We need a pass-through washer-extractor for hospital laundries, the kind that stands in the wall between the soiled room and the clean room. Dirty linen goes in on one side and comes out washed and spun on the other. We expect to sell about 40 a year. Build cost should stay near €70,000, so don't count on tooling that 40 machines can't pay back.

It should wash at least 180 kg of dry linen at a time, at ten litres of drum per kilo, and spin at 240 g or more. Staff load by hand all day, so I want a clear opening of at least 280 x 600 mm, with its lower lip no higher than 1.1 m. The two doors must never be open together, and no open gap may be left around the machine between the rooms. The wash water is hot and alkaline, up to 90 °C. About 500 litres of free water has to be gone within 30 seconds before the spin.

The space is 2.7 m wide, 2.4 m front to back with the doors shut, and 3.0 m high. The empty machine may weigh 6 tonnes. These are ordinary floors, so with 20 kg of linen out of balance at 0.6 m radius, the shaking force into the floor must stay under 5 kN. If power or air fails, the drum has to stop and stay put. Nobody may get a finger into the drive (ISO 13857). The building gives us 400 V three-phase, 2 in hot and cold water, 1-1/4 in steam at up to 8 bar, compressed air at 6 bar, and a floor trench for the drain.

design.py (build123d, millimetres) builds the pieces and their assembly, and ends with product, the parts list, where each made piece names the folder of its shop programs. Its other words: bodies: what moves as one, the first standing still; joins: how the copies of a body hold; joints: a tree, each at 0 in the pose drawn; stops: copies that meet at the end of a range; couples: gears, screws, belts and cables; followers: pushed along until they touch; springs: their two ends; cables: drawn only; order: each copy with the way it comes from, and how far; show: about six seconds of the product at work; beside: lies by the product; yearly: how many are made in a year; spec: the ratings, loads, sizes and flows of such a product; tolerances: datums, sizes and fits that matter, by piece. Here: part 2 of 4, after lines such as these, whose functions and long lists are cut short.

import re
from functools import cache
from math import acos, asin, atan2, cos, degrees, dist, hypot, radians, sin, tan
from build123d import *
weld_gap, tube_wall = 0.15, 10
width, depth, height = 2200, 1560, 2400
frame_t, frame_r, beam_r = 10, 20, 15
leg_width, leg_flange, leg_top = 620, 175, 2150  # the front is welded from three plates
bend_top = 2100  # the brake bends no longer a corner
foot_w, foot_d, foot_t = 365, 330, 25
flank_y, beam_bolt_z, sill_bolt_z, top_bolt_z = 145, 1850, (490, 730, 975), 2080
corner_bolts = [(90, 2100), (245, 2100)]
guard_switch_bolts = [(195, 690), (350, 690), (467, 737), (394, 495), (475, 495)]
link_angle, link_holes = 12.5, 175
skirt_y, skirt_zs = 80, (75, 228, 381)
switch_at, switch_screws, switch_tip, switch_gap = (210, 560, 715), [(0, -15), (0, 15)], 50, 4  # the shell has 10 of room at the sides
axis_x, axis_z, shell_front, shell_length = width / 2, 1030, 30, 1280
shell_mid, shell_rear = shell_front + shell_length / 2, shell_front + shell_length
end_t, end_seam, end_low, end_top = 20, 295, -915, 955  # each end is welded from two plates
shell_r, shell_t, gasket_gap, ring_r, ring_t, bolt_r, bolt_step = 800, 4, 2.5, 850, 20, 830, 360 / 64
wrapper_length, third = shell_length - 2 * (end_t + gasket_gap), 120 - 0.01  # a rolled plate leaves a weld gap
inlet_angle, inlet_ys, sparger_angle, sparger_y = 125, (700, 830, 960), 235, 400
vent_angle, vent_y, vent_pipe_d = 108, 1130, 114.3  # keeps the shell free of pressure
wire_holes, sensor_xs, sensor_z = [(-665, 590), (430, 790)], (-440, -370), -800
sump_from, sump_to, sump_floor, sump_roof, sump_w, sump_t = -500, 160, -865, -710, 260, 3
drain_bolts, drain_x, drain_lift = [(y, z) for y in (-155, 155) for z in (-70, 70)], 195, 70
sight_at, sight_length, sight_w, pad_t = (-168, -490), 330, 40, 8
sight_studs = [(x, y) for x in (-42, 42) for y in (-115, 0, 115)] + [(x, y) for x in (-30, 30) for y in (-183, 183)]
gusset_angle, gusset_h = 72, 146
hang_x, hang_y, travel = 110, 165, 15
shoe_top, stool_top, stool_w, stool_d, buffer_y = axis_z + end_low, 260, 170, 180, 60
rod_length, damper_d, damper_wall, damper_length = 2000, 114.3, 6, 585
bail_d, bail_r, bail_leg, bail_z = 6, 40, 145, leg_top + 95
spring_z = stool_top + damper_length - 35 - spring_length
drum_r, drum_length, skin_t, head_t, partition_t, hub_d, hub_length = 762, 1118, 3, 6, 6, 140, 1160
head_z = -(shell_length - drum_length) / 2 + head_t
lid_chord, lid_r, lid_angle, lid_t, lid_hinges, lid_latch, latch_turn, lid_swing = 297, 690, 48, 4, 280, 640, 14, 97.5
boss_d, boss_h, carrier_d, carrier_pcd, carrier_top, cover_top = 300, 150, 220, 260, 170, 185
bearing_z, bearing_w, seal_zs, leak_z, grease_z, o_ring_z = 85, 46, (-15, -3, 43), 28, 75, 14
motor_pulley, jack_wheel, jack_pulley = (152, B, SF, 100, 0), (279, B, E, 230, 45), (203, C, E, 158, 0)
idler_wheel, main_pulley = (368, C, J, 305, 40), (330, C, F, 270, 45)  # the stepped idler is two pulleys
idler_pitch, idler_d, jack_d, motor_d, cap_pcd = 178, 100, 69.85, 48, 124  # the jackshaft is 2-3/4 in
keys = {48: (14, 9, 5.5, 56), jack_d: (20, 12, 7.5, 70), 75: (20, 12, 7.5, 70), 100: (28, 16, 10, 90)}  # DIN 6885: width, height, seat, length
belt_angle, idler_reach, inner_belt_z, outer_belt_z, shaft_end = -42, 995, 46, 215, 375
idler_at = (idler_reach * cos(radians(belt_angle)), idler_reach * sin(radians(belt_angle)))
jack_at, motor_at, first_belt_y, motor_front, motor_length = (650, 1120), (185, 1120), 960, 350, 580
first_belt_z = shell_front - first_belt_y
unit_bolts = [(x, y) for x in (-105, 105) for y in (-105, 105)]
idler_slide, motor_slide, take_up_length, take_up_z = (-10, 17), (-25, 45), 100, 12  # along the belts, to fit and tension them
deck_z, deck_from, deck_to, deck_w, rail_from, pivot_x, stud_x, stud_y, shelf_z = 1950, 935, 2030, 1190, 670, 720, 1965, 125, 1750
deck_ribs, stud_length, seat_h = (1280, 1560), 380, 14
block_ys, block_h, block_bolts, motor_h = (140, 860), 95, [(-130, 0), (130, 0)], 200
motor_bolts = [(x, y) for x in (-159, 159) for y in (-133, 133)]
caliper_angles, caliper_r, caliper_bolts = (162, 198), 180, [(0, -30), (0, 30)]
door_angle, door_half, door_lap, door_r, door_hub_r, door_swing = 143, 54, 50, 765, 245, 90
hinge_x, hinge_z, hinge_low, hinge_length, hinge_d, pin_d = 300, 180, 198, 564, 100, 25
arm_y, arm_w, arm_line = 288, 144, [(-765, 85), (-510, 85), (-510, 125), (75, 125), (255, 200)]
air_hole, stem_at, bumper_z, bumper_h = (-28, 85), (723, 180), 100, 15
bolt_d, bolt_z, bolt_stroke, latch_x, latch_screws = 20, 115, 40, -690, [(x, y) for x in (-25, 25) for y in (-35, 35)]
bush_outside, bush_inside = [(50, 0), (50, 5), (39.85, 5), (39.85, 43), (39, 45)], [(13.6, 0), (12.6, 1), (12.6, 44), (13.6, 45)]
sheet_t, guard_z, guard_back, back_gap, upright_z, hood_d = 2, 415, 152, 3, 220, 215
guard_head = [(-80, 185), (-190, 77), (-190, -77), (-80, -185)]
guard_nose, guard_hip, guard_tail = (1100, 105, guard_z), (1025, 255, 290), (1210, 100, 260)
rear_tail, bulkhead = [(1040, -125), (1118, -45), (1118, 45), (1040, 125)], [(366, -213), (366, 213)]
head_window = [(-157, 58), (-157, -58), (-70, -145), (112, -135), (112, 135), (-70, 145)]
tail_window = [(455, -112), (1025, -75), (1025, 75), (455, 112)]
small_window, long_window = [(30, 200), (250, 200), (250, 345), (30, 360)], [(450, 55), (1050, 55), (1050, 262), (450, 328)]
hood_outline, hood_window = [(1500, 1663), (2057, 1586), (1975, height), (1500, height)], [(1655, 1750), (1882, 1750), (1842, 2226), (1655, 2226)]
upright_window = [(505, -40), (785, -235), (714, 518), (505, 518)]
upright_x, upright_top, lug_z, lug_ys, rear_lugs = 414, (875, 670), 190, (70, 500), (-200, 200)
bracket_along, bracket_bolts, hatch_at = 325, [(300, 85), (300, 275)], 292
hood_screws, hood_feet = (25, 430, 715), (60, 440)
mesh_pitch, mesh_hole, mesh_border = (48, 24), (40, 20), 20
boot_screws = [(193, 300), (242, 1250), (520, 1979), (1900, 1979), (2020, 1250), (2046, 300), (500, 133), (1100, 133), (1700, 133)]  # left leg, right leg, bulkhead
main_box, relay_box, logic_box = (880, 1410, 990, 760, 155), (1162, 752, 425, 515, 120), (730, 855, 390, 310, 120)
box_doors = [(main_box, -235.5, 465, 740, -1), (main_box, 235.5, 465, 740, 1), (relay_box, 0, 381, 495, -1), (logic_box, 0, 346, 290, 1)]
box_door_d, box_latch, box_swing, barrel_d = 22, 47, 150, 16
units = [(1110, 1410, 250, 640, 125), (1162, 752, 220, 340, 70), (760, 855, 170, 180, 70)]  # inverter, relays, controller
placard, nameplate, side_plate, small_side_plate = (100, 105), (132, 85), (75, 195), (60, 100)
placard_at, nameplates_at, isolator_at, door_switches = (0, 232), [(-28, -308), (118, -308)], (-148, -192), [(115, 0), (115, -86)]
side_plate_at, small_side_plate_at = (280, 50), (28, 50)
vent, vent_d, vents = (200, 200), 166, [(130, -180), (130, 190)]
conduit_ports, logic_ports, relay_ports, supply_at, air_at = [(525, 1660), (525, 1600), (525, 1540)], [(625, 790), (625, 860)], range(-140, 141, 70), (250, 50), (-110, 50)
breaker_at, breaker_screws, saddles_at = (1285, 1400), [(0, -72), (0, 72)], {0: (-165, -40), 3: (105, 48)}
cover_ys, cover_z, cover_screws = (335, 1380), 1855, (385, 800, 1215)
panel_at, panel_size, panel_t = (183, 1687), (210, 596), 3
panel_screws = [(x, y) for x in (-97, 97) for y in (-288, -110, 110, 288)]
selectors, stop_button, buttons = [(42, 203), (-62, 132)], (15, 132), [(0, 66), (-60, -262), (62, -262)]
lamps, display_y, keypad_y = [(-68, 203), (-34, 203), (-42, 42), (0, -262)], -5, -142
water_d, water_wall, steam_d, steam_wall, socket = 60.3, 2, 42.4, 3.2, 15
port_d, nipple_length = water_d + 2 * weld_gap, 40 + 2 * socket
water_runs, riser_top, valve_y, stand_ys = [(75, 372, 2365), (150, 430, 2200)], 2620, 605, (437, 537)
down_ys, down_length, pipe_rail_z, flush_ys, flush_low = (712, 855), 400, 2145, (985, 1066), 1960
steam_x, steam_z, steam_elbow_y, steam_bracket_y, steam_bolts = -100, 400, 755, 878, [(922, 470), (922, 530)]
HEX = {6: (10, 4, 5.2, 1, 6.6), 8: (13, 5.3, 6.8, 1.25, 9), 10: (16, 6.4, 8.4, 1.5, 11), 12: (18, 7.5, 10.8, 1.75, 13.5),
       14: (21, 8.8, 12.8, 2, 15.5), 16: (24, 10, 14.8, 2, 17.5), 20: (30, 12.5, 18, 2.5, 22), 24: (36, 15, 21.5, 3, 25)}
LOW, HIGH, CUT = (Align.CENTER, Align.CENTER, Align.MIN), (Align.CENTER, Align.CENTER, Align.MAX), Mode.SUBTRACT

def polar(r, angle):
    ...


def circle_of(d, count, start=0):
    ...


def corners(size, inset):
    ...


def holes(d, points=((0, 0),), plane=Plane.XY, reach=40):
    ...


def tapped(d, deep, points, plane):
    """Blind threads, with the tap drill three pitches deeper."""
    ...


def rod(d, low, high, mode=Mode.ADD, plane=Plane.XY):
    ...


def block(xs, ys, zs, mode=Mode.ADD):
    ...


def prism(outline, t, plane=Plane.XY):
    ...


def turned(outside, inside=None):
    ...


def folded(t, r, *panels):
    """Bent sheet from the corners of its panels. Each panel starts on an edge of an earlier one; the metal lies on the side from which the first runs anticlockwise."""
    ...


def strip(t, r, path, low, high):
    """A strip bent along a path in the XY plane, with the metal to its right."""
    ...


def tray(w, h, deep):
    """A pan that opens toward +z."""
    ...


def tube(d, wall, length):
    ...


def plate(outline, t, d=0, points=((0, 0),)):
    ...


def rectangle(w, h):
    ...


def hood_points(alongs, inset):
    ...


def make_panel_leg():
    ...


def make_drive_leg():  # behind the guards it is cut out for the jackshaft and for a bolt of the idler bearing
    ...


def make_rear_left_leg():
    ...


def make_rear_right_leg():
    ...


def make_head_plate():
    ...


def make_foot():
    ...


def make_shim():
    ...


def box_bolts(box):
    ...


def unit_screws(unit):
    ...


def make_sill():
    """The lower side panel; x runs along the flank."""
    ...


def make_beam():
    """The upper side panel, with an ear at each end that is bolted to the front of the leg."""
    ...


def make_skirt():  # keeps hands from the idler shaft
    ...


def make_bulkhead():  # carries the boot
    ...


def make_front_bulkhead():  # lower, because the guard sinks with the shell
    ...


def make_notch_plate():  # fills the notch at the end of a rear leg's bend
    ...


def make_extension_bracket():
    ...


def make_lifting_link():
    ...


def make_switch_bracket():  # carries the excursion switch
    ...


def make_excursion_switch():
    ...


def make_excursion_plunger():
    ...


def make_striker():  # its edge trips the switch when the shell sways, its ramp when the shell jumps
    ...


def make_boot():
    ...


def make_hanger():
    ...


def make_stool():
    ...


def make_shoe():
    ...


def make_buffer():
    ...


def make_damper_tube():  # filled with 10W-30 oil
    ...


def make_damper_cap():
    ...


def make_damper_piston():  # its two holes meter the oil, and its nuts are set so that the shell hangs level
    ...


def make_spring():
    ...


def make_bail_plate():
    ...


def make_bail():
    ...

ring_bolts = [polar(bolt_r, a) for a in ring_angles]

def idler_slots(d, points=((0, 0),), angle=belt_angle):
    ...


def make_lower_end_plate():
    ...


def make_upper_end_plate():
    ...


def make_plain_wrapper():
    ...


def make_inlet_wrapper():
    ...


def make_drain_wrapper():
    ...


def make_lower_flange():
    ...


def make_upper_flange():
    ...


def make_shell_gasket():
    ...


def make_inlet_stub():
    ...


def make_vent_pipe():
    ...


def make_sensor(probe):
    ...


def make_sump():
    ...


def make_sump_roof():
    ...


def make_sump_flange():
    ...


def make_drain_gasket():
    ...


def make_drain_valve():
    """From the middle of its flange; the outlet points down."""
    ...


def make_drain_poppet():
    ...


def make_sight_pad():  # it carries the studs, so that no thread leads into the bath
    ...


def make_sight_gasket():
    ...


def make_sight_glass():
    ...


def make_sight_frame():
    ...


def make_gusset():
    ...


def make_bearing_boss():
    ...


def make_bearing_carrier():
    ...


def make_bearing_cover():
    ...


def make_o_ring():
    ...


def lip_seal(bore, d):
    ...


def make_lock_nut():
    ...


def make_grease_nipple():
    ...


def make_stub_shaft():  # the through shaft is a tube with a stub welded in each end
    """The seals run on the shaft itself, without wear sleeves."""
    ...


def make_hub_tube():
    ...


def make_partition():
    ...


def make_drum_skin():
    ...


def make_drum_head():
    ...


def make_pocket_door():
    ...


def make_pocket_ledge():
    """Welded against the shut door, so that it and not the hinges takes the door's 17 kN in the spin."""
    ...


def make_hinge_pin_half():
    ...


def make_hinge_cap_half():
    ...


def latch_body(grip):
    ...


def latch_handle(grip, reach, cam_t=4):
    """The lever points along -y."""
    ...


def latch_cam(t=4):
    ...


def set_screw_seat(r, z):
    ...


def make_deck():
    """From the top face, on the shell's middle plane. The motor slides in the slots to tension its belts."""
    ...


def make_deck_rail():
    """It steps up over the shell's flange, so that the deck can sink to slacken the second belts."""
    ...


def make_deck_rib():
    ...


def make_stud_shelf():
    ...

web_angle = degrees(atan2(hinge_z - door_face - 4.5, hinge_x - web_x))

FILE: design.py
def make_arm_face():
    half, path = arm_w / 2 - 10, [(-758, arm_line[0][1]), *arm_line[1:-1], (248, 197)]
    with BuildPart() as p:
        add(strip(6, 6, path, -half, half))
        holes(55, [(-293, 0)], Plane.XZ.offset(-arm_line[2][1]))
        seat = Plane.XZ.offset(-arm_line[0][1]).shift_origin((latch_x, arm_line[0][1], 0))
        holes(6, latch_screws, seat)
        holes(16, plane=seat)
        block((-800, -733), (0, 100), (-26, 26), CUT)
    return p.part


def make_hinge_tube():
    return tube(hinge_d, tube_wall, hinge_length)

def make_hinge_bush():
    with BuildPart() as p:
        add(turned(bush_outside, bush_inside))
    return p.part


def make_hinge_pin():
    with BuildPart() as p:
        rod(pin_d, 0, hinge_length + 61)
    return p.part


def make_hinge_bracket():
    with BuildPart() as p:
        with BuildSketch():
            Polygon((90, 0), (285, 0), (285, 90), (hinge_x + 45, hinge_z - 31), (hinge_x - 40, hinge_z + 37), (90, 35), align=None)
            with Locations((hinge_x, hinge_z)):
                Circle(55)
        extrude(amount=25)
        holes(pin_d + 0.03, [(hinge_x, hinge_z)])
        rod(10, 0, 60, CUT, Plane((hinge_x, hinge_z, 12.5), z_dir=(0, 1, 0)))
    return p.part


def make_stop_collar():
    with BuildPart() as p:
        with BuildSketch():
            Circle(64)
            Polygon((0, -12), (90, -12), (90, 12), (0, 12), align=None)
            Circle(hinge_d / 2 + weld_gap, mode=CUT)
            Rectangle(100, 14, 180 + web_angle, align=(Align.MIN, Align.CENTER), mode=CUT)
        extrude(amount=10)
    return p.part


def make_door_stop():
    x = hinge_x - 12 - bumper_h
    with BuildPart() as p:
        add(prism([(x - 60, 0), (x, 0), (x, bumper_z + 12), (x - 30, bumper_z + 12)], 20))
        tapped(6, 14, [(bumper_z, 10)], Plane.YZ.offset(x))
    return p.part


def make_door_bumper():
    with BuildPart() as p:
        add(turned([(3, -10), (3, 0), (10, 0), (10, bumper_h)]))
    return p.part


def make_keeper():
    with BuildPart() as p:
        add(prism([(0, -12), (65, -12), (85, -20), (150, -20), (150, 20), (85, 20), (65, 12), (0, 12)], 25, Plane.YZ))
        holes(bolt_d + 2, [(bolt_z, 0)], Plane.YZ)
        holes(6, [(bolt_z + y, 0) for y in (-22, 22)], Plane.YZ)
    return p.part


def make_interlock_switch():
    with BuildPart() as p:
        Box(64, 70, 36, align=LOW)
        fillet(p.edges().filter_by(Axis.Z), 5)
        holes(bolt_d + 4, reach=12)
        holes(6.6, [(-22, 0), (22, 0)])
    return p.part


def make_latch_cylinder():
    with BuildPart() as p:
        Box(76, 92, 60, align=LOW)
        holes(6.6, latch_screws, reach=70)
        rod(bolt_d + 0.1, -38, 25, CUT, Plane.YZ.shift_origin((0, 0, bolt_z - arm_line[0][1])))
    return p.part


def make_latch_plunger():
    with BuildPart() as p:
        add(turned([(bolt_d / 2, bolt_stroke - 25), (bolt_d / 2, 77), (bolt_d / 2 - 3, 85)]))
    return p.part


# Guards

def mesh(window, upright=False):
    """Expanded mesh in a frame, cut as one flat sheet."""
    (a, b), (w, h) = (mesh_pitch[::-1], mesh_hole[::-1]) if upright else (mesh_pitch, mesh_hole)
    opening = Face(Wire.make_polygon(window))
    box = opening.bounding_box()
    centres = [(box.min.X + a * i / 2, box.min.Y + b * j / 2) for i in range(int(2 * box.size.X / a) + 2) for j in range(i % 2, int(2 * box.size.Y / b) + 2, 2)]
    cells = Compound([Face(Wire.make_polygon([(x - w / 2, y), (x, y - h / 2), (x + w / 2, y), (x, y + h / 2)])) for x, y in centres])
    solid_part = max(opening.cut(cells).faces(), key=lambda f: f.area)
    cells = [f.outer_wire() for f in opening.cut(solid_part).faces() if f.area > w * h / 6]
    with BuildPart() as p:
        extrude(Face(opening.outer_wire().offset_2d(mesh_border, Kind.INTERSECTION), cells), sheet_t, dir=(0, 0, 1))
    return p.part


def make_head_mesh():
    return mesh(head_window, True)


def make_tail_mesh():
    return mesh(tail_window, True)


def make_small_mesh():
    return mesh(small_window, True)


def make_long_mesh():
    return mesh(long_window, True)


def make_upright_mesh():
    return mesh(upright_window)


def make_hood_mesh():
    return mesh(hood_window)


def inset(outline, d):
    points = [(v.X, v.Y) for v in Wire.make_polygon(outline).offset_2d(-d, Kind.INTERSECTION).vertices()]
    x, y = [sum(q) / len(points) for q in zip(*points)]
    return sorted(points, key=lambda q: atan2(q[1] - y, q[0] - x))


def cloth(window):
    return plate(inset(window, 1), -1)


def other(p):
    return p[0], -p[1], *p[2:]


def wall_plane(a, b):
    """The inner face of a guard's wall that runs from a to b, with y pointing out from the shell."""
    along = Vector(b[:2]) - Vector(a[:2])
    return Plane((*a[:2], 0), along, along.cross(Vector(0, 0, 1)))


guard_wall = wall_plane(guard_head[-1], other(guard_hip))
rear_seats = [wall.shift_origin(wall.from_local_coords((dist(guard_head[-1], rear_tail[0]) / 2 + s, 0)))
              for wall in (wall_plane(guard_head[-1], rear_tail[0]), wall_plane(rear_tail[-1], guard_head[0])) for s in rear_lugs]


def make_guard_face():
    with BuildPart() as p:
        add(folded(sheet_t, sheet_t, [*[(*q, guard_z) for q in guard_head], other(guard_nose), guard_nose], [other(guard_nose), guard_nose, guard_tail, other(guard_tail)]))
        for window in (head_window, tail_window):
            add(prism(window, sheet_t, Plane.XY.offset(guard_z)), mode=CUT)
    return p.part


def make_guard_head():
    with BuildPart() as p:
        add(strip(sheet_t, sheet_t, guard_head, guard_back, guard_z))
    return p.part


def make_lower_guard_wall():
    corner, hip, step = (*guard_head[-1], guard_z), other(guard_hip), guard_wall.from_local_coords((150, 0))
    wall = [corner, (*corner[:2], guard_back), step + (0, 0, guard_back), step + (0, 0, 15), (*hip[:2], 15), hip]
    with BuildPart() as p:
        add(folded(sheet_t, sheet_t, wall, [corner, hip, other(guard_nose)]))
        for window in (small_window, long_window):
            add(prism(window, sheet_t, guard_wall), mode=CUT)
        holes(75, [(220, 85)], guard_wall, 5)
        holes(11, bracket_bolts, guard_wall, 5)
    return p.part


def make_upper_guard_wall():
    corner, step = (*guard_head[0], guard_z), Vector(guard_head[0]) + (Vector(guard_hip[:2]) - guard_head[0]) * 0.4
    wall = [corner, guard_hip, (*guard_hip[:2], upright_z), step + (0, 0, upright_z), step + (0, 0, guard_back), (*corner[:2], guard_back)]
    with BuildPart() as p:
        add(folded(sheet_t, sheet_t, wall, [corner, guard_hip, guard_nose]))
    return p.part


def make_guard_back():
    outline = [(*q, gusset_h) for q in inset(guard_head + bulkhead, back_gap)]
    a, b = sorted(outline)[-2:]
    with BuildPart() as p:
        add(folded(sheet_t, sheet_t, outline, [a, b, (*b[:2], 0), (*a[:2], 0)]))
        holes(boss_d + 2 * weld_gap, reach=guard_z)
        holes(26, [guard_wall.from_local_coords((bracket_bolts[0][0], 0))], reach=guard_z)  # passes a weld nut
    return p.part


def make_guard_tail():
    foot = lambda q: (*q[:2], shell_front + 6)
    end = [other(guard_tail), foot(other(guard_tail)), foot(guard_tail), guard_tail]
    with BuildPart() as p:
        add(folded(sheet_t, sheet_t, end, *[[side(guard_tail), foot(side(guard_tail)), foot(side(guard_hip)), side(guard_hip)] for side in (tuple, other)]))
    return p.part


guard_corner = Plane(guard_hip, Vector(guard_tail) - guard_hip, (Vector(guard_nose) - guard_hip).cross(Vector(guard_tail) - guard_hip))


def make_guard_corner():
    return plate([tuple(guard_corner.to_local_coords(Vector(q)))[:2] for q in (guard_hip, guard_tail, guard_nose)], sheet_t)


def make_hatch():
    with BuildPart() as p:
        add(tray(235, 216, 25))
    return p.part


def make_guard_bracket():
    fold = guard_wall.from_local_coords((bracket_along, 0, sheet_t))
    tab, down, top = guard_wall.from_local_coords((bracket_along - 55, 0, sheet_t)), Vector(polar(1, -90 - belt_angle)), Vector(0, 0, 310)
    with BuildPart() as p:
        add(folded(5, 6, [fold, fold + top, tab + top, tab], [fold, fold + top, fold + top + down * 30, fold + down * 175 + (0, 0, 30), fold + down * 175]))
        holes(11, bracket_bolts, guard_wall, 10)
    return p.part


def make_guard_lug():
    return plate([(-25, 0), (25, 0), (25, lug_z + 25), (-25, lug_z + 25)], 10, 8, [(0, lug_z)])


def make_upright_guard():
    head, hip = [(Rot(Z=belt_angle) * Pos(u, v + sheet_t + 0.2)).position for u, v in (guard_head[0], guard_hip[:2])]
    knee = head + (hip - head) * (upright_x - head.X) / (hip.X - head.X)
    face = [(upright_x, upright_top[1]), (knee.X, knee.Y), (hip.X, hip.Y), upright_top]
    walls = [[(*a, upright_z), (*b, upright_z), (*b, low), (*a, low)] for a, b, low in (((upright_x, upright_top[1]), (upright_x, knee.Y + 4), 15), (*face[2:], shell_front + 6))]
    with BuildPart() as p:
        add(folded(sheet_t, sheet_t, [(*q, upright_z) for q in face], *walls))
        add(prism(upright_window, sheet_t, Plane.XY.offset(upright_z)), mode=CUT)
        holes(9, [(y, lug_z) for y in lug_ys], Plane.YZ.offset(upright_x), 5)
    return p.part


def hood_wall(hand, length):
    """A channel along x, with its flanges toward the belt."""
    out, foot = hood_d - sheet_t, hood_feet[1] + 40
    with BuildPart() as p:
        add(folded(sheet_t, sheet_t, [(0, 0, 0), (0, 0, out), (length, 0, out), (length, 0, 0)],
                   [(0, 0, 0), (foot, 0, 0), (foot, 50, 0), (0, 50, 0)], [(0, 0, out), (length, 0, out), (length, 30, out), (0, 30, out)]))
        holes(56, [(290, 52)], reach=5)  # clears a frame bolt
        holes(6.6, [(s, 40) for s in hood_feet], reach=5)
        holes(5, [(s, 17) for s in hood_screws], Plane.XY.offset(hood_d), 10)
        if hand < 0:
            mirror(about=Plane.XZ, mode=Mode.REPLACE)
    return p.part


def make_left_hood_wall():
    return hood_wall(1, dist(hood_outline[0], hood_outline[3]) - 6)


def make_right_hood_wall():
    return hood_wall(-1, dist(hood_outline[1], hood_outline[2]) - 6)


def make_hood_cover():
    top = hood_outline[2:]
    with BuildPart() as p:
        add(folded(sheet_t, sheet_t, [(*q, hood_d) for q in hood_outline[::-1]], [(*top[0], hood_d), (*top[1], hood_d), (*top[1], 1), (*top[0], 1)]))
        add(prism(hood_window, hood_d), mode=CUT)
        holes(7, sum(hood_points(hood_screws, 17), []), Plane.XY.offset(hood_d))
    return p.part


def make_rear_guard():
    a, b = guard_head[-1], rear_tail[0]
    with BuildPart() as p:
        add(folded(sheet_t, sheet_t, [(*q, guard_z) for q in guard_head + rear_tail], [(*a, guard_z), (*b, guard_z), (*b, guard_back), (*a, guard_back)]))
        for seat in rear_seats[:2]:
            holes(9, [(0, lug_z)], seat, 5)
    return p.part


def make_rear_guard_back():
    with BuildPart() as p:
        with BuildSketch():
            Polygon(*inset(guard_head + rear_tail, back_gap), align=None)
            with Locations(*[Plane(seat.origin, seat.x_dir) for seat in rear_seats]):
                Rectangle(50 + 2 * weld_gap, 20 + 2 * weld_gap, mode=CUT)
            Circle(boss_d / 2 + weld_gap, mode=CUT)
            idler_slots(idler_d + 12, angle=0)
        extrude(amount=sheet_t)
    return p.part


def make_rear_guard_tail():
    with BuildPart() as p:
        add(strip(sheet_t, sheet_t, rear_tail + guard_head[:1], guard_back, guard_z))
        for seat in rear_seats[2:]:
            holes(9, [(0, lug_z)], seat, 5)
    return p.part

# Control boxes, each from the middle of its back, with z pointing out from the flank

def box_side(box):
    return Plane((box[2] / 2, 0, 0), (0, 1, 0), (1, 0, 0))


def box_body(box, unit, side=None, at=None):
    with BuildPart() as p:
        add(tray(box[2], box[3], box[4] - sheet_t))
        holes(9, [(box[0] - y, z - box[1]) for y, z in box_bolts(box) + unit_screws(unit)], reach=5)
        if side:
            holes(3.4, [(at[0] + y, at[1] + x) for x, y in corners(side, 8)], box_side(box), 5)
            holes(45, [(at[0] + side[1] / 2 - 45, at[1])], box_side(box), 5)
            holes(16, [(0, box[4] - 28)], box_side(box), 5)
        if box is main_box:
            holes(40, [(box[0] - y, z - box[1]) for y, z in conduit_ports], reach=5)
            holes(vent_d, vents, reach=5)
            holes(3.4, plate_screws(vent, *vents) + [(box[0] - breaker_at[0] + x, breaker_at[1] - box[1] + y) for x, y in breaker_screws], reach=5)
            holes(40.5, [supply_at], box_side(box).offset(-box[2]), 5)
        elif box is logic_box:
            holes(40, [(box[0] - y, z - box[1]) for y, z in logic_ports], reach=5)
        else:
            holes(40, [(x, 60) for x in relay_ports], Plane.XZ.offset(box[3] / 2), 5)
            holes(22.5, [air_at], box_side(box).offset(-box[2]), 5)
    return p.part

def make_main_box():
    return box_body(main_box, units[0], side_plate, side_plate_at)


def make_relay_box():
    return box_body(relay_box, units[1])


def make_logic_box():
    return box_body(logic_box, units[2], small_side_plate, small_side_plate_at)


def box_face(box):
    with BuildPart() as p:
        with BuildSketch():
            Rectangle(box[2], box[3])
            for _, x, w, h, _ in [door for door in box_doors if door[0] is box]:
                with Locations((x, 0)):
                    RectangleRounded(w - 34, h - 34, 6, mode=CUT)
        extrude(amount=sheet_t)
    return p.part


def make_main_box_face():
    return box_face(main_box)


def make_relay_box_face():
    return box_face(relay_box)


def make_logic_box_face():
    return box_face(logic_box)


def plate_screws(size, *places):
    return [(x + a, y + b) for x, y in places for a, b in corners(size, 8)]


def box_door(door, switches=(), screws=()):
    _, _, w, h, side = door
    with BuildPart() as p:
        add(tray(w, h, box_door_d).rotate(Axis.X, 180))
        holes(22.5, [(-side * (w / 2 - box_latch), 0), *switches], reach=5)
        if screws:
            holes(3.4, screws, reach=5)
    return p.part


def make_left_main_door():
    return box_door(box_doors[0], [isolator_at], plate_screws(placard, placard_at) + plate_screws(nameplate, *nameplates_at))


def make_right_main_door():
    return box_door(box_doors[1], screws=plate_screws(placard, placard_at))


def make_relay_door():
    return box_door(box_doors[2])


def make_logic_door():
    return box_door(box_doors[3], door_switches)


def door_gasket(door):
    """Foam inside a box door, pressed against the rim of the box."""
    _, _, w, h, _ = door
    with BuildPart() as p:
        with BuildSketch(Plane.XY.offset(-box_door_d)):
            Rectangle(w - 10, h - 10)
            Rectangle(w - 32, h - 32, mode=CUT)
        extrude(amount=box_door_d - sheet_t)
    return p.part


def make_placard():
    return plate(rectangle(*placard), 1, 4.5, corners(placard, 8))


def make_nameplate():
    return plate(rectangle(*nameplate), 1, 4.5, corners(nameplate, 8))


def gland_plate(size):
    with BuildPart() as p:
        Box(size[1], size[0], sheet_t, align=LOW)
        holes(4.5, corners(size[::-1], 8))
        holes(22.5, [(size[1] / 2 - 45, 0)])
    return p.part


def make_gland_plate():
    return gland_plate(side_plate)


def make_small_gland_plate():
    return gland_plate(small_side_plate)


def make_drip_cover():
    """From the flank, with the roof falling toward -x."""
    (a, b), eave, low = cover_ys, (-main_box[4] - 32, -55), -70
    roof = [(0, a, 0), (0, b, 0), (eave[0], b, eave[1]), (eave[0], a, eave[1])]
    cheeks = [[(-4, y, eave[1] * 4 / -eave[0]), (eave[0], y, eave[1]), (eave[0] + 4, y, low), (-4, y, low)] for y in (a, b)]
    with BuildPart() as p:
        add(folded(sheet_t, sheet_t, roof, [(0, a + 6, 0), (0, b - 6, 0), (0, b - 6, 46), (0, a + 6, 46)], *cheeks))
        holes(6.6, [(y, 28) for y in cover_screws], Plane.YZ, 5)
    return p.part


def make_unit(unit):
    _, _, w, h, deep = unit
    with BuildPart() as p:
        Box(w, h, deep, align=LOW)
        Box(w / 2, h + 60, 3, align=LOW)
        holes(9, [(0, k * (h / 2 + 18)) for k in (-1, 1)])
    return p.part


def make_inverter():
    with BuildPart() as p:
        add(make_unit(units[0]))
        with Locations((0, 0, 8)), GridLocations(12, 0, 20, 1):
            Box(9, units[0][3], 55, align=LOW, mode=CUT)
    return p.part


def make_breaker():
    with BuildPart() as p:
        Box(76, 130, 70, align=LOW)
        Box(76, 160, 3, align=LOW)
        holes(4.5, breaker_screws)
    return p.part


def make_earth_lug():
    with BuildPart() as p:
        rod(12, 0, 1)
        block((0, 14), (-3, 3), (0, 1))
        block((14, 24), (-3, 3), (0, 6))
        holes(6.4)
    return p.part


def make_cable_saddle():  # takes the pull of the cables that cross a door's hinge
    with BuildPart() as p:
        block((-30, 30), (-6, 6), (0, 32))
        block((-27, 27), (-6, 6), (0, 29), CUT)
    return p.part


def barb(d):
    """The part of a rubber bush or plug that snaps through a hole in sheet."""
    return [(d / 2 - 1, -8), (d / 2 + 0.8, -3), (d / 2, -sheet_t), (d / 2, 0)]


def cable_bush(d):
    with BuildPart() as p:
        add(turned([*barb(d), (d / 2 + 4, 0), (d / 2 + 4, 3)], [(d / 2 - 2.5, -8), (d / 2 - 2.5, 3)]))
    return p.part


def make_filter_fan():
    with BuildPart() as p:
        add(plate(rectangle(*vent), 2, 4.5, corners(vent, 8)))
        rod(vent_d + 10, 2, 70)
        holes(vent_d, reach=70)
        rod(70, 10, 70)
        with Locations((0, 0, 65)), PolarLocations(vent_d / 4, 5):
            Box(vent_d / 2 + 4, 8, 10)
    return p.part


def make_outlet_filter():
    with BuildPart() as p:
        add(plate(rectangle(*vent), 2, 4.5, corners(vent, 8)))
        Box(vent_d + 4, vent_d + 4, 15, align=LOW)
        with GridLocations(0, 14, 1, 11):
            Box(vent_d - 14, 9, 40, mode=CUT)
    return p.part


def make_control_panel():
    with BuildPart() as p:
        Box(*panel_size, panel_t, align=LOW)
        holes(22.5, [*selectors, stop_button, *buttons])
        holes(12.5, lamps)
        holes(4.5, panel_screws + [(x, y) for x in (-55, 55) for y in (display_y, keypad_y)])
        holes(30, [(0, display_y), (0, keypad_y)])
    return p.part


def make_keypad():
    with BuildPart() as p:
        Box(140, 174, 8, align=LOW)
        with Locations(*[(x, y, 8) for x in (-54, -29, -4, 28, 53) for y in range(-70, 71, 28)]):
            Box(18, 20, 3, align=LOW)
        holes(4, [(-55, 0), (55, 0)], reach=6.5)
    return p.part


def make_display():
    with BuildPart() as p:
        Box(124, 40, 8, align=LOW)
        block((-50, 50), (-15, 15), (7, 8), CUT)
        holes(4, [(-55, 0), (55, 0)], reach=6.5)
    return p.part


def operator(head, grip=None, d=22):
    """A panel switch, lamp or fitting for a round hole; head is its outline in front of the panel."""
    with BuildPart() as p:
        add(turned([(d / 2, -32), (d / 2, 0), *head]))
        if grip:
            Box(*grip, align=LOW)
    return p.part


def make_isolator():
    with BuildPart() as p:
        add(operator([(26, 0), (26, 20)], (14, 70, 42)))
        Box(76, 92, 8, align=LOW)
    return p.part


def make_plug():
    with BuildPart() as p:
        add(turned([*barb(16), (11, 0), (11, 8), (8, 12)]))
    return p.part



def make_pipe_stand():
    (a, b), (hot, cold) = stand_ys, water_runs
    with BuildPart() as p:
        add(folded(5, 6, [(0, a, 2050), (0, b, 2050), (0, b, 2425), (0, a + 10, 2425)],
                   [(0, b, 2130), (0, b, 2425), (100, b, 2425), (100, b, 2300), (175, b, 2250), (175, b, 2130)]))
        holes(port_d, [(x - 2 * frame_t, z) for x, _, z in (hot, cold)], Plane.XZ.offset(-b), 10)
    return p.part


def make_pipe_rail():
    with BuildPart() as p:
        add(strip(5, 6, [(0, 0), (115, 0), (115, 150), (0, 150)], down_ys[0] - 55, flush_ys[1] + 38))
        holes(port_d, [(water_runs[0][0] - 2 * frame_t, y) for y in down_ys + flush_ys], Plane.XZ, 160)
    return p.part


def make_hot_riser():
    return tube(water_d, water_wall, riser_top - water_runs[0][2] - 40)


def make_cold_riser():
    return tube(water_d, water_wall, riser_top - water_runs[1][2] - 40)


def make_hot_run():
    return tube(water_d, water_wall, valve_y - 25 - water_runs[0][1] - 40)


def make_cold_run():
    return tube(water_d, water_wall, valve_y - 25 - water_runs[1][1] - 40)


def mitred(length):
    """A pipe along -z, cut at 45 degrees through the origin with its long side at +x."""
    with BuildPart() as p:
        add(tube(water_d, water_wall, length + water_d).moved(Pos(Z=-length)))
        split(bisect_by=Plane((0, 0, 0), z_dir=(-1, 0, 1)), keep=Keep.BOTTOM)
    return p.part


def make_down_pipe():
    return mitred(down_length)


def make_spout():
    return mitred(down_ys[0] - valve_y - 25)


def make_flush_pipe():
    return tube(water_d, water_wall, riser_top - flush_low)


def make_hose_tail():
    return tube(water_d, water_wall, 2290 - flush_low)


def make_hose_nipple():
    return tube(water_d, water_wall, nipple_length)


def make_steam_nipple():
    return tube(steam_d, steam_wall, nipple_length)


def make_steam_bracket():
    y, low, top = steam_bracket_y, steam_z - 40, 556
    arm = [(0, y, low), (0, y, top), (-45, y, top), (-45, y, steam_z + 40), (steam_x - 50, y, steam_z + 40), (steam_x - 50, y, low)]
    with BuildPart() as p:
        add(folded(8, 12, [(0, y, low), (0, y, top), (0, y + 62, top), (0, y + 62, low)], arm))
        holes(9, steam_bolts, Plane.YZ, 10)
        holes(steam_d + 2 * weld_gap, [(steam_x - frame_t, steam_z)], Plane.XZ.offset(-y), 10)
    return p.part


def fitting(d, length, waist=0, branch=None):
    """A socket-weld fitting along z; branch is a bonnet or leg toward +x: angle from the axis, then its outline."""
    with BuildPart() as p:
        rod(d + 14, -length / 2, length / 2)
        if waist:
            add(hexagon(d + 26, waist).moved(Pos(Z=-waist / 2)))
        if branch:
            add(turned(branch[1]).rotate(Axis.Y, branch[0]))
        rod(d - 6, -length / 2, length / 2, CUT)
        for end in (Plane.XY, Plane.XY.reverse()):
            rod(d + 0.4, length / 2 - socket, length, CUT, end)
    return p.part


def make_chemical_inlet():
    with BuildPart() as p:
        for z in (-33, -11, 11, 33):
            rod(12, water_d / 2, 70, plane=Plane.YZ.shift_origin((0, 0, z)))
        add(fitting(water_d, 120))
    return p.part


def elbow(d, reach, *angles):
    """A socket-weld elbow or tee with one leg along +z and the others turned toward +x."""
    legs = [Plane((0, 0, 0), z_dir=(sin(radians(angle)), 0, cos(radians(angle)))) for angle in (0, *angles)]
    with BuildPart() as p:
        Sphere(d / 2 + 7.5, rotation=(90, 0, 0))
        for plane in legs:
            rod(d + 14, 0, reach, plane=plane)
        Sphere(d / 2 - 2.5, rotation=(90, 0, 0), mode=CUT)
        for plane in legs:
            rod(d - 6, 0, reach, CUT, plane)
            rod(d + 0.4, reach - socket, reach, CUT, plane)
    return p.part


def make_vacuum_breaker():
    apart = flush_ys[1] - flush_ys[0]
    with BuildPart() as p:
        block((-40, apart + 40), (-40, 40), (-socket, 70))
        fillet(p.edges().filter_by(Axis.Z), 30)
        rod(water_d, -90, 0)
        block((0, apart), (-20, 20), (15, 50), CUT)
        for x in (0, apart):
            rod(water_d - 6, -90, 50, CUT, Plane((x, 0, 0)))
        rod(water_d + 0.4, -socket, 0, CUT, Plane((apart, 0, 0)))
    return p.part


# Fasteners

def hexagon(af, high):
    edge = af * 0.08
    blank = turned([(af / 2, 0), (af / 2 + 2 * edge, edge * 1.2), (af / 2 + 2 * edge, high - edge * 1.2), (af / 2, high)]) if high > 3 * edge else None
    shape = prism(circle_of(af / cos(radians(30)), 6), high)
    return shape & blank if blank else shape


@cache
def bolt(d, length):
    with BuildPart() as p:
        add(hexagon(*HEX[d][:2]))
        rod(d, -length, 0)
    return p.part


@cache
def nut(d, af=0, high=0):
    with BuildPart() as p:
        add(hexagon(af or HEX[d][0], high or HEX[d][2]))
        holes(d)
    return p.part


@cache
def nylon_nut(d):
    af, _, high = HEX[d][:3]
    with BuildPart() as p:
        add(nut(d))
        add(turned([(0.47 * af, high), (0.4 * af, high + 0.3 * d)], [(d / 2, high), (d / 2, high + 0.3 * d)]))
    return p.part


@cache
def screw(d, length):
    """A pan-head screw with a cross recess."""
    head, high = {4: (8, 3.1), 4.2: (8, 3.1), 6: (12, 4.6), 6.3: (12, 4.6)}[d]
    with BuildPart() as p:
        add(turned([(d / 2, -length), (d / 2, 0), (head / 2, 0), (head / 2, high * 0.45), (head * 0.3, high)]))
        with Locations((0, 0, high)):
            for turn in (0, 90):
                Box(head * 0.45, head * 0.1, high, rotation=(0, 0, turn), mode=CUT)
    return p.part


@cache
def stud(d, length):
    with BuildPart() as p:
        rod(d, -length, 0)
    return p.part


def make_motor_bolt():
    """Its square neck keeps it from turning in the deck's slot."""
    with BuildPart() as p:
        add(turned([(8, -55), (8, 0), (17, 0), (17, 2), (12, 6), (5, 8.5)]))
        block((-8, 8), (-8, 8), (-8, 0))
    return p.part


# Places

UP, DOWN, LEFT, RIGHT, FRONT, REAR = (0, 0, 1), (0, 0, -1), (-1, 0, 0), (1, 0, 0), (0, -1, 0), (0, 1, 0)
FLIP = Rot(X=180)


def at(origin, z_dir=UP, x_dir=None):
    return Plane(origin, x_dir or (RIGHT if z_dir[0] == 0 else REAR), z_dir).location


FACE, BELT, DOOR = at((axis_x, shell_front, axis_z), FRONT), Rot(Z=belt_angle), Rot(Z=door_angle)
GUARD, IDLER, JACK, MOTOR = FACE * BELT, FACE * Pos(*idler_at), FACE * Pos(*jack_at), FACE * Pos(*motor_at, shell_front - motor_front)
FLANK, PANEL, BOOT = at((frame_t, 0, 0), LEFT, FRONT), at((panel_at[0], 0, panel_at[1]), FRONT), at((0, depth - frame_t, 0), FRONT)


def spread(place, points, z=0):
    return [place * Pos(*p, z) for p in points]


def ends(*places, flat=0):
    """Places on the soil side, then their mirror images on the clean side. A plate of thickness flat is turned over for that."""
    planes, mirrored = [Plane(FACE * p) for p in places], lambda v: Vector(v.X, -v.Y, v.Z)
    twins = [Plane(mirrored(p.origin + p.z_dir * flat) + (0, 2 * shell_mid, 0), mirrored(p.x_dir), mirrored(p.z_dir) * (-1 if flat else 1)) for p in planes]
    return [p.location for p in planes + twins]


def plan(y):
    return at((0, y, 0), FRONT)


def radial(angle):
    return polar(1, angle)[0], 0, polar(1, angle)[1]


def on_shell_at(angle, y, out=-5):
    """On the wrapper, with z pointing away from the axis."""
    return FACE * Rot(Z=angle) * at((shell_r + out, 0, shell_front - y), RIGHT)


def flank(y, z, out=0):
    return FLANK * Pos(-y, z, out)


def flanks(ys, zs, out=0):
    return [at((x + way[0] * out, y, z), way) for y in ys for x, way in ((0, LEFT), (width, RIGHT)) for z in zs]


def behind(places, grip):
    return [p * Pos(Z=-grip) * FLIP for p in places]


hangs = [(x, y) for y in (hang_y, 2 * shell_mid - hang_y) for x in (hang_x, width - hang_x)]
studs = [(stud_x, y) for y in (stud_y, 2 * shell_mid - stud_y)]
pockets = [Rot(Z=door_angle + 120 * k) for k in range(3)]
pocket_hinge_at = Pos(lid_chord - 7, 0, head_z + barrel_d / 2)
pocket_hinges = ends(*[p * pocket_hinge_at * at((0, k * lid_hinges, 0), (0, k, 0)) for p in pockets for k in (-1, 1)])
pocket_latches = ends(*[p * Rot(Z=k * latch_turn) * Pos(lid_latch, 0, head_z + lid_t) for p in pockets for k in (-1, 1)])  # two to a door
box_door_places = [flank(box[0], box[1], box[4] + box_door_d) * Pos(x, 0) for box, x, *_ in box_doors]
box_hinges = [p * at((side * (w + barrel_d) / 2, k * (h / 2 - 90), barrel_d / 2 - box_door_d), (0, k, 0)) for p, (_, _, w, h, side) in zip(box_door_places, box_doors) for k in (-1, 1)]
box_latches = [p * Pos(-side * (w / 2 - box_latch), 0) for p, (_, _, w, _, side) in zip(box_door_places, box_doors)]
placards = [p * Pos(*placard_at) for p in box_door_places[:2]]
nameplates = spread(box_door_places[0], nameplates_at)
side_plates = [flank(*box[:2]) * box_side(box).location * Pos(*p) for box, p in ((main_box, side_plate_at), (logic_box, small_side_plate_at))]
glands = [p * Pos(size[1] / 2 - 45, 0, sheet_t) for p, size in zip(side_plates, (side_plate, small_side_plate))]
vent_places = spread(flank(*main_box[:2]), vents, sheet_t)
SUPPLY, AIR = [at((frame_t - out, box[0] + box[2] / 2, box[1] + up), REAR) for box, (up, out) in ((main_box, supply_at), (relay_box, air_at))]
relay_bushes = [at((frame_t - 60, relay_box[0] + y, relay_box[1] - relay_box[3] / 2), DOWN) for y in relay_ports]
panel_switches = spread(PANEL, [*selectors, stop_button, *buttons], panel_t)
door_operators = spread(box_door_places[3], door_switches) + spread(box_door_places[0], [isolator_at])
main_pulleys, idler_pulleys = ends(Pos(Z=outer_belt_z)), ends(Pos(*idler_at, outer_belt_z))
first_pulleys = [FACE * Pos(*p, first_belt_z) * FLIP for p in (motor_at, jack_at)]
bushed = [(first_pulleys[0], motor_pulley), (first_pulleys[1], jack_wheel), (JACK * Pos(Z=inner_belt_z), jack_pulley),
          (IDLER * Pos(Z=inner_belt_z), idler_wheel), *[(p, main_pulley) for p in main_pulleys]]
bushings = [p * Pos(Z=size[1][6] - size[4]) for p, size in bushed]
calipers = [MOTOR * Rot(Z=a) * Pos(caliper_r, 0, 12) for a in caliper_angles]
blocks = [Pos(axis_x + jack_at[0], y, axis_z + jack_at[1] - block_h) for y in block_ys]
block_rings, unit_rings = [p * at((0, 85, block_h), FRONT, LEFT) for p in blocks], ends(Pos(*idler_at, -end_t - 110) * Rot(Z=120))
set_screws = [p * set_screw_seat(d / 2 + 20, 14).location for p, d in zip(bushings + block_rings + unit_rings, [size[2][0] for _, size in bushed] + [jack_d] * 2 + [idler_d] * 2)]
block_bolt_places = [q for p in blocks for q in spread(p, block_bolts, 32)]
motor_bolt_places = spread(Pos(axis_x + motor_at[0], motor_front + motor_length / 2, deck_z), motor_bolts, 22)
unit_bolt_places = spread(BELT * Pos(idler_reach, 0), unit_bolts)
take_ups = ([(p, 25) for p in ends(BELT * at((idler_reach + unit_bolts[0][0] - 50, 0, take_up_z), LEFT))]
            + [(at((axis_x + motor_at[0] + 190 + motor_slide[1], motor_front + motor_length / 2 + y, deck_z + take_up_z), RIGHT), motor_slide[1]) for y in (-120, 120)])  # lug, and its gap to the work
SIGHT = Pos(*sight_at, pad_t)
sight_places, sensors = ends(*spread(SIGHT, sight_studs)), [at((axis_x + x, shell_mid + sump_w / 2 + sump_t, axis_z + sensor_z), REAR) for x in sensor_xs]
earths = ([p * Pos(side * (w / 2 - 60), h / 2 - 50, -sheet_t) * FLIP for p, (_, _, w, h, side) in zip(box_door_places, box_doors)]
          + [flank(*p, sheet_t) for p in ((1300, 1560), (1320, 850), (885, 855))] + [at((2 * frame_t, 620, 1900), RIGHT, FRONT), FACE * Pos(-600, 880, -end_t) * FLIP]
          + [PANEL * Pos(0, 250) * FLIP])  # doors, boxes, frame, shell, panel
saddles = [box_door_places[n] * Pos(*p, -sheet_t) * FLIP for n, p in saddles_at.items()]
meshes = [GUARD * Pos(Z=guard_z + sheet_t), GUARD * guard_wall.offset(sheet_t).location, FACE * Pos(Z=upright_z + sheet_t), Plane.XZ.offset(hood_d).location]
pivot_bolts = ends(Pos(pivot_x - axis_x, deck_z - 30 - axis_z))
leg_bolts = flanks((flank_y, depth - flank_y), (*sill_bolt_z, beam_bolt_z))
top_bolts = flanks([flank_y], [top_bolt_z], frame_t) + flanks([depth - flank_y], [top_bolt_z])
ear_bolts = [at((abs(edge - x), y, z), way) for y, way in ((0, FRONT), (depth, REAR)) for edge in (0, width) for x, z in corner_bolts]
lug_seats = [at((upright_x, y, 0), LEFT, FRONT) for y in lug_ys], [BELT * seat.location for seat in rear_seats]
corner_places = [GUARD * guard_corner.location, GUARD * at(*[other(tuple(v)) for v in (guard_corner.offset(sheet_t).origin, -guard_corner.z_dir, guard_corner.x_dir)])]
interlocks = ends(at((arm_line[0][0], arm_y, bolt_z), LEFT, UP))

DRAIN = Pos(axis_x + sump_from - 12 - gasket_gap, shell_mid, axis_z + (sump_floor + sump_roof) / 2)
SWITCH, STEAM = at(switch_at, REAR), at((steam_x, steam_elbow_y, steam_z), REAR, DOWN)
steam_lengths = (45, 90, 45, 130, 45)
steam_line = [STEAM * Pos(Z=75 + 40 * k + sum(steam_lengths[:k]) + length / 2) for k, length in enumerate(steam_lengths)]
steam_nipples = [STEAM * Pos(Z=20)] + [p * Pos(Z=length / 2 - socket) for p, length in zip(steam_line, steam_lengths)] + [STEAM * Rot(Y=135) * Pos(Z=20)]
pipe_x, hot_z = water_runs[0][0], water_runs[0][2]
PLUNGER, CHEMICALS = SWITCH * at((0, 0, 18), RIGHT), on_shell_at(inlet_angle, inlet_ys[2], 140) * Rot(Z=180)
water_valves = [at((x, valve_y, z), REAR) for x, _, z in water_runs] + [at((pipe_x, flush_ys[1], flush_low - 25), DOWN)]
hose_nipples = [CHEMICALS * Pos(Z=45), water_valves[1] * Pos(Z=25), at(water_runs[1], DOWN) * Pos(Z=40), water_valves[2] * Pos(Z=25)]


def key_places(place, d, zs):
    return [place * at((d / 2 - keys[d][2], 0, z), RIGHT, UP) for z in zs]

def bushing_screws(size, places):
    return copies(bolt(*size[5:]), [q for p in places for q in spread(p, circle_of(size[4], 3, 60), 24)])


def copies(piece, places):
    return [place * piece for place in places]


if __name__ == "__main__":
    assembly = Compound(children=[
        Location() * make_panel_leg(),  # Panel leg-1
        Pos(width, 0) * make_drive_leg(),  # Drive leg-1
        Pos(0, depth) * Rot(Z=180) * make_rear_left_leg(),  # Rear left leg-1
        Pos(width, depth) * Rot(Z=180) * make_rear_right_leg(),  # Rear right leg-1
        *copies(make_head_plate(), [at((axis_x, y, 0), FRONT) for y in (frame_t, depth)]),  # Head plate
        *copies(make_foot(), [Location(), Pos(width, 0, foot_t) * Rot(Y=180), Pos(0, depth, foot_t) * FLIP, Pos(width, depth) * Rot(Z=180)]),  # Foot
        at((0, depth, 0), FRONT) * make_bulkhead(),  # Bulkhead-1
        at((0, 2 * frame_t, 0), FRONT) * make_front_bulkhead(),  # Front bulkhead-1
        *copies(make_notch_plate(), [at((x, depth, (bend_top + leg_top + 10) / 2), FRONT) for x in (17.5, width - 17.5)]),  # Notch plate
        Pos(-80, 200) * make_shim(),  # Shim-1
        *copies(make_sill(), [at((x, 0, 0), RIGHT) for x in (frame_t, width - 2 * frame_t)]),  # Sill
        *copies(make_beam(), [Pos(frame_t, 0), Pos(width - frame_t, depth) * Rot(Z=180)]),  # Beam
        at((width, 0, 0), RIGHT) * make_skirt(),  # Skirt-1
        *copies(bolt(8, 12), [at((width + sheet_t, y, z), RIGHT) for y in (skirt_y, depth - skirt_y) for z in skirt_zs]),  # Skirt screw, thread lock
        *copies(make_extension_bracket(), [at((x, depth - frame_t, leg_top), LEFT, FRONT) for x in (2 * frame_t, width - frame_t)]),  # Extension bracket
        *copies(make_lifting_link(), [at((x, flank_y, top_bolt_z), way, (0, *polar(1, 90 - link_angle))) for x, way in ((0, LEFT), (width, RIGHT))]),  # Lifting link
        *copies(bolt(16, 40), leg_bolts),  # Leg bolt, thread lock
        *copies(nut(16), behind(leg_bolts, 2 * frame_t)),  # Leg nut
        *copies(bolt(24, 55), top_bolts + ear_bolts),  # Top bolt, thread lock
        *copies(nut(24), behind(top_bolts[:2], 3 * frame_t) + behind(top_bolts[2:] + ear_bolts, 2 * frame_t)),  # Top nut
        Pos(2 * frame_t, 0) * make_switch_bracket(),  # Switch bracket-1
        *copies(bolt(16, 35), [flank(*p) for p in guard_switch_bolts]),  # Switch bracket bolt, thread lock
        *copies(nut(16), behind([flank(*p) for p in guard_switch_bolts], 2 * frame_t)),  # Switch bracket nut
        SWITCH * make_excursion_switch(),  # Excursion switch-1
        PLUNGER * make_excursion_plunger(),  # Excursion plunger-1
        *copies(bolt(6, 55), spread(SWITCH, switch_screws, 35)),  # Excursion switch screw
        *copies(tube(12, 2.8, 1.6), behind(spread(SWITCH, switch_screws), frame_t)),  # Excursion switch washer
        *copies(nylon_nut(6), behind(spread(SWITCH, switch_screws), frame_t + 1.6)),  # Excursion switch nut
        FACE * Pos(Z=shell_front - switch_at[1] - 23) * make_striker(),  # Striker-1
        BOOT * make_boot(),  # Boot-1
        *copies(tube(12, 2.8, 1.6), spread(BOOT, boot_screws, 4)),  # Boot washer
        *copies(bolt(6, 16), spread(BOOT, boot_screws, 5.6)),  # Boot screw, thread lock

        *copies(make_hanger(), [Pos(x, y, leg_top) * Rot(Z=180 * (x > axis_x)) * Pos(2 * frame_t - hang_x, 0) for x, y in hangs]),  # Hanger
        *copies(make_stool(), ends(*[Pos(x - axis_x, end_low, -end_t - stool_d) for x, _ in hangs[:2]], flat=stool_d)),  # Stool
        *copies(make_shoe(), ends(*[at((x - axis_x, end_low, -(stool_d + end_t) / 2), FRONT) for x, _ in hangs[:2]])),  # Shoe
        *copies(make_buffer(), [Pos(x, y, foot_t) for y in (buffer_y, 2 * shell_mid - buffer_y) for x, _ in hangs[:2]]),  # Buffer
        *copies(make_damper_tube(), spread(Pos(), hangs, stool_top)),  # Damper tube
        *copies(make_damper_cap(), [p * FLIP for p in spread(Pos(), hangs, stool_top + damper_length + 10)]),  # Damper cap
        *copies(bolt(12, 25), [p * at((0, k * damper_d / 2, 0), (0, k, 0)) for p in spread(Pos(), hangs, stool_top + damper_length - 20) for k in (-1, 1)]),  # Damper bolt, thread lock
        *copies(make_damper_piston(), spread(Pos(), hangs, spring_z - 20)),  # Damper piston
        *copies(make_spring(), spread(Pos(), hangs, spring_z)),  # Spring
        *copies(stud(24, rod_length), spread(Pos(), hangs, stool_top + travel + rod_length)),  # Hanger rod
        *copies(nut(24), [Pos(*p, z) for p in hangs for z in (spring_z - 20 - HEX[24][2], spring_z, leg_top - frame_t - HEX[24][2], leg_top)]),  # Rod nut
        Pos(*hangs[0], bail_z - HEX[24][2]) * nut(24),  # Bail nut-1
        Pos(*hangs[0], bail_z) * make_bail_plate(),  # Bail plate-1
        Pos(*hangs[0], bail_z) * make_bail(),  # Bail-1

        FACE * Rot(Z=270) * Pos(Z=-(shell_length + wrapper_length) / 2) * make_drain_wrapper(),  # Drain wrapper-1
        FACE * Rot(Z=150) * Pos(Z=-(shell_length + wrapper_length) / 2) * make_inlet_wrapper(),  # Inlet wrapper-1
        FACE * Rot(Z=30) * Pos(Z=-(shell_length + wrapper_length) / 2) * make_plain_wrapper(),  # Plain wrapper-1
        *copies(make_lower_flange(), ends(*[Rot(Z=a) * Pos(Z=-end_t - gasket_gap - ring_t) for a in (180, 270)], flat=ring_t)),  # Lower flange
        *copies(make_upper_flange(), ends(*[Rot(Z=a) * Pos(Z=-end_t - gasket_gap - ring_t) for a in (0, 90)], flat=ring_t)),  # Upper flange
        *copies(make_inlet_stub(), [on_shell_at(inlet_angle, y) for y in inlet_ys]),  # Inlet stub
        on_shell_at(vent_angle, vent_y) * make_vent_pipe(),  # Vent pipe-1
        CHEMICALS * make_chemical_inlet(),  # Chemical inlet-1
        *copies(make_hose_nipple(), hose_nipples),  # Hose nipple
        Pos(axis_x, shell_mid, axis_z) * make_sump(),  # Sump-1
        Pos(axis_x + sump_from, shell_mid, axis_z + sump_roof) * make_sump_roof(),  # Sump roof-1
        *copies(nut(20), sensors),  # Sensor socket
        sensors[0] * Pos(Z=HEX[20][2]) * make_sensor(20),  # Level sensor-1
        sensors[1] * Pos(Z=HEX[20][2]) * make_sensor(80),  # Temperature probe-1
        DRAIN * at((gasket_gap, 0, 0), RIGHT) * make_sump_flange(),  # Sump flange-1
        DRAIN * at((-0.25, 0, 0), RIGHT) * make_drain_gasket(),  # Drain gasket-1
        DRAIN * make_drain_valve(),  # Drain valve-1
        DRAIN * Pos(-drain_x, 0, 3 - (sump_roof - sump_floor) / 2) * make_drain_poppet(),  # Drain poppet-1
        *copies(bolt(12, 30), spread(DRAIN * at((0, 0, 0), LEFT), drain_bolts, 12)),  # Drain bolt, thread lock
        *copies(make_shell_gasket(), ends(Pos(Z=-end_t - 2.75), flat=3)),  # Shell gasket
        *copies(make_lower_end_plate(), ends(Pos(Z=-end_t), flat=end_t)),  # Lower end plate
        *copies(make_upper_end_plate(), ends(Pos(Z=-end_t), flat=end_t)),  # Upper end plate
        *copies(bolt(16, 40), ends(*spread(Pos(), ring_bolts))),  # Ring bolt, thread lock
        *copies(make_gusset(), ends(Rot(Z=gusset_angle) * at((-596, boss_d / 2 + 15, 0), FRONT), flat=15)),  # Gusset
        *copies(make_sight_pad(), ends(Pos(*sight_at))),  # Sight pad
        *copies(make_sight_gasket(), ends(*[SIGHT * Pos(Z=z) for z in (-0.25, 12.25)])),  # Sight gasket
        *copies(make_sight_glass(), ends(SIGHT * Pos(Z=2.5))),  # Sight glass
        *copies(make_sight_frame(), ends(SIGHT * Pos(Z=15))),  # Sight frame
        *copies(stud(6, 35), [p * Pos(Z=28) for p in sight_places]),  # Sight stud
        *copies(nylon_nut(6), [p * Pos(Z=19) for p in sight_places]),  # Sight nut

        *copies(make_bearing_boss(), ends(Rot(Z=-90))),  # Bearing boss
        *copies(make_bearing_carrier(), ends(Rot(Z=-90))),  # Bearing carrier
        *copies(make_bearing_cover(), ends(Rot(Z=-90))),  # Bearing cover
        *copies(bolt(16, 60), ends(*spread(Pos(), circle_of(carrier_pcd, 8, 22.5), cover_top))),  # Carrier bolt, thread lock
        *copies(make_o_ring(), ends(Pos(Z=o_ring_z))),  # Carrier O-ring
        *copies(lip_seal(120, 150), ends(*[Pos(Z=z) for z in seal_zs[:2]])),  # Bath seal
        *copies(lip_seal(120, 150), ends(Pos(Z=seal_zs[2]))),  # Shaft seal
        *copies(lip_seal(90, 110), ends(Pos(Z=cover_top - 12))),  # Cover seal
        ends(Pos(Z=bearing_z))[0] * tube(180, 14, bearing_w),  # Floating outer ring-1
        ends(Pos(Z=bearing_z))[0] * tube(151.9, 25.95, bearing_w),  # Floating inner ring-1
        ends(Pos(Z=bearing_z))[1] * tube(180, 14, bearing_w),  # Bearing outer ring-1
        ends(Pos(Z=bearing_z))[1] * tube(151.9, 25.95, bearing_w),  # Bearing inner ring-1
        *copies(tube(179.5, 7, 5), ends(Pos(Z=bearing_z - 5), Pos(Z=bearing_z + bearing_w))),  # Locating ring
        *copies(make_lock_nut(), ends(Pos(Z=bearing_z + bearing_w))),  # Lock nut
        *copies(make_grease_nipple(), ends(at((0, boss_d / 2, grease_z), REAR))),  # Grease nipple

        *copies(make_stub_shaft(), ends(Pos())),  # Stub shaft
        FACE * Pos(Z=-(shell_length + hub_length) / 2) * make_hub_tube(),  # Hub tube-1
        *copies(make_partition(), [FACE * p * Rot(Z=60) * at((0, partition_t / 2, -(shell_length + drum_length) / 2), FRONT) for p in pockets]),  # Partition
        *copies(make_drum_skin(), [FACE * p * Pos(Z=-(shell_length + drum_length) / 2) for p in pockets]),  # Drum skin
        *copies(make_drum_head(), ends(*[p * Pos(Z=head_z - head_t) for p in pockets])),  # Drum head
        *copies(make_pocket_door(), ends(*[p * Pos(Z=head_z) for p in pockets])),  # Pocket door
        *copies(make_pocket_ledge(), ends(*[p * Pos(Z=head_z) for p in pockets])),  # Pocket ledge
        *copies(make_hinge_pin_half(), pocket_hinges),  # Pocket hinge pin
        *copies(make_hinge_cap_half(), pocket_hinges),  # Pocket hinge cap
        *copies(latch_body(lid_t + head_t), pocket_latches),  # Pocket latch
        *copies(nut(22, 28, 5), behind(pocket_latches, lid_t)),  # Pocket latch nut
        *copies(latch_handle(lid_t + head_t, 26, 6), [p * Rot(Z=90) for p in pocket_latches]),  # Pocket handle
        *copies(latch_cam(6), [p * Pos(Z=-lid_t - head_t) for p in pocket_latches]),  # Pocket cam

        Pos(0, shell_mid, deck_z) * make_deck(),  # Deck-1
        *copies(make_deck_rail(), ends(Pos(-axis_x, deck_z - 30 - axis_z, -end_t - 25), flat=25)),  # Deck rail
        *copies(make_deck_rib(), [at((x, shell_mid, deck_z - frame_t - 75 / 2), RIGHT) for x in deck_ribs]),  # Deck rib
        *copies(bolt(20, 75), pivot_bolts),  # Pivot bolt
        *copies(nylon_nut(20), behind(pivot_bolts, end_t + 25)),  # Pivot nut
        *copies(make_stud_shelf(), [Pos(stud_x, shell_front + end_t, shelf_z), Pos(stud_x, shell_rear - end_t, shelf_z) * Rot(Z=180)]),  # Stud shelf
        *copies(stud(24, stud_length), spread(Pos(), studs, deck_z + 110)),  # Tension stud
        *copies(tube(56, 15.5, seat_h), [Pos(*p, z) for z in (deck_z - frame_t - seat_h, deck_z) for p in studs]),  # Spherical washer
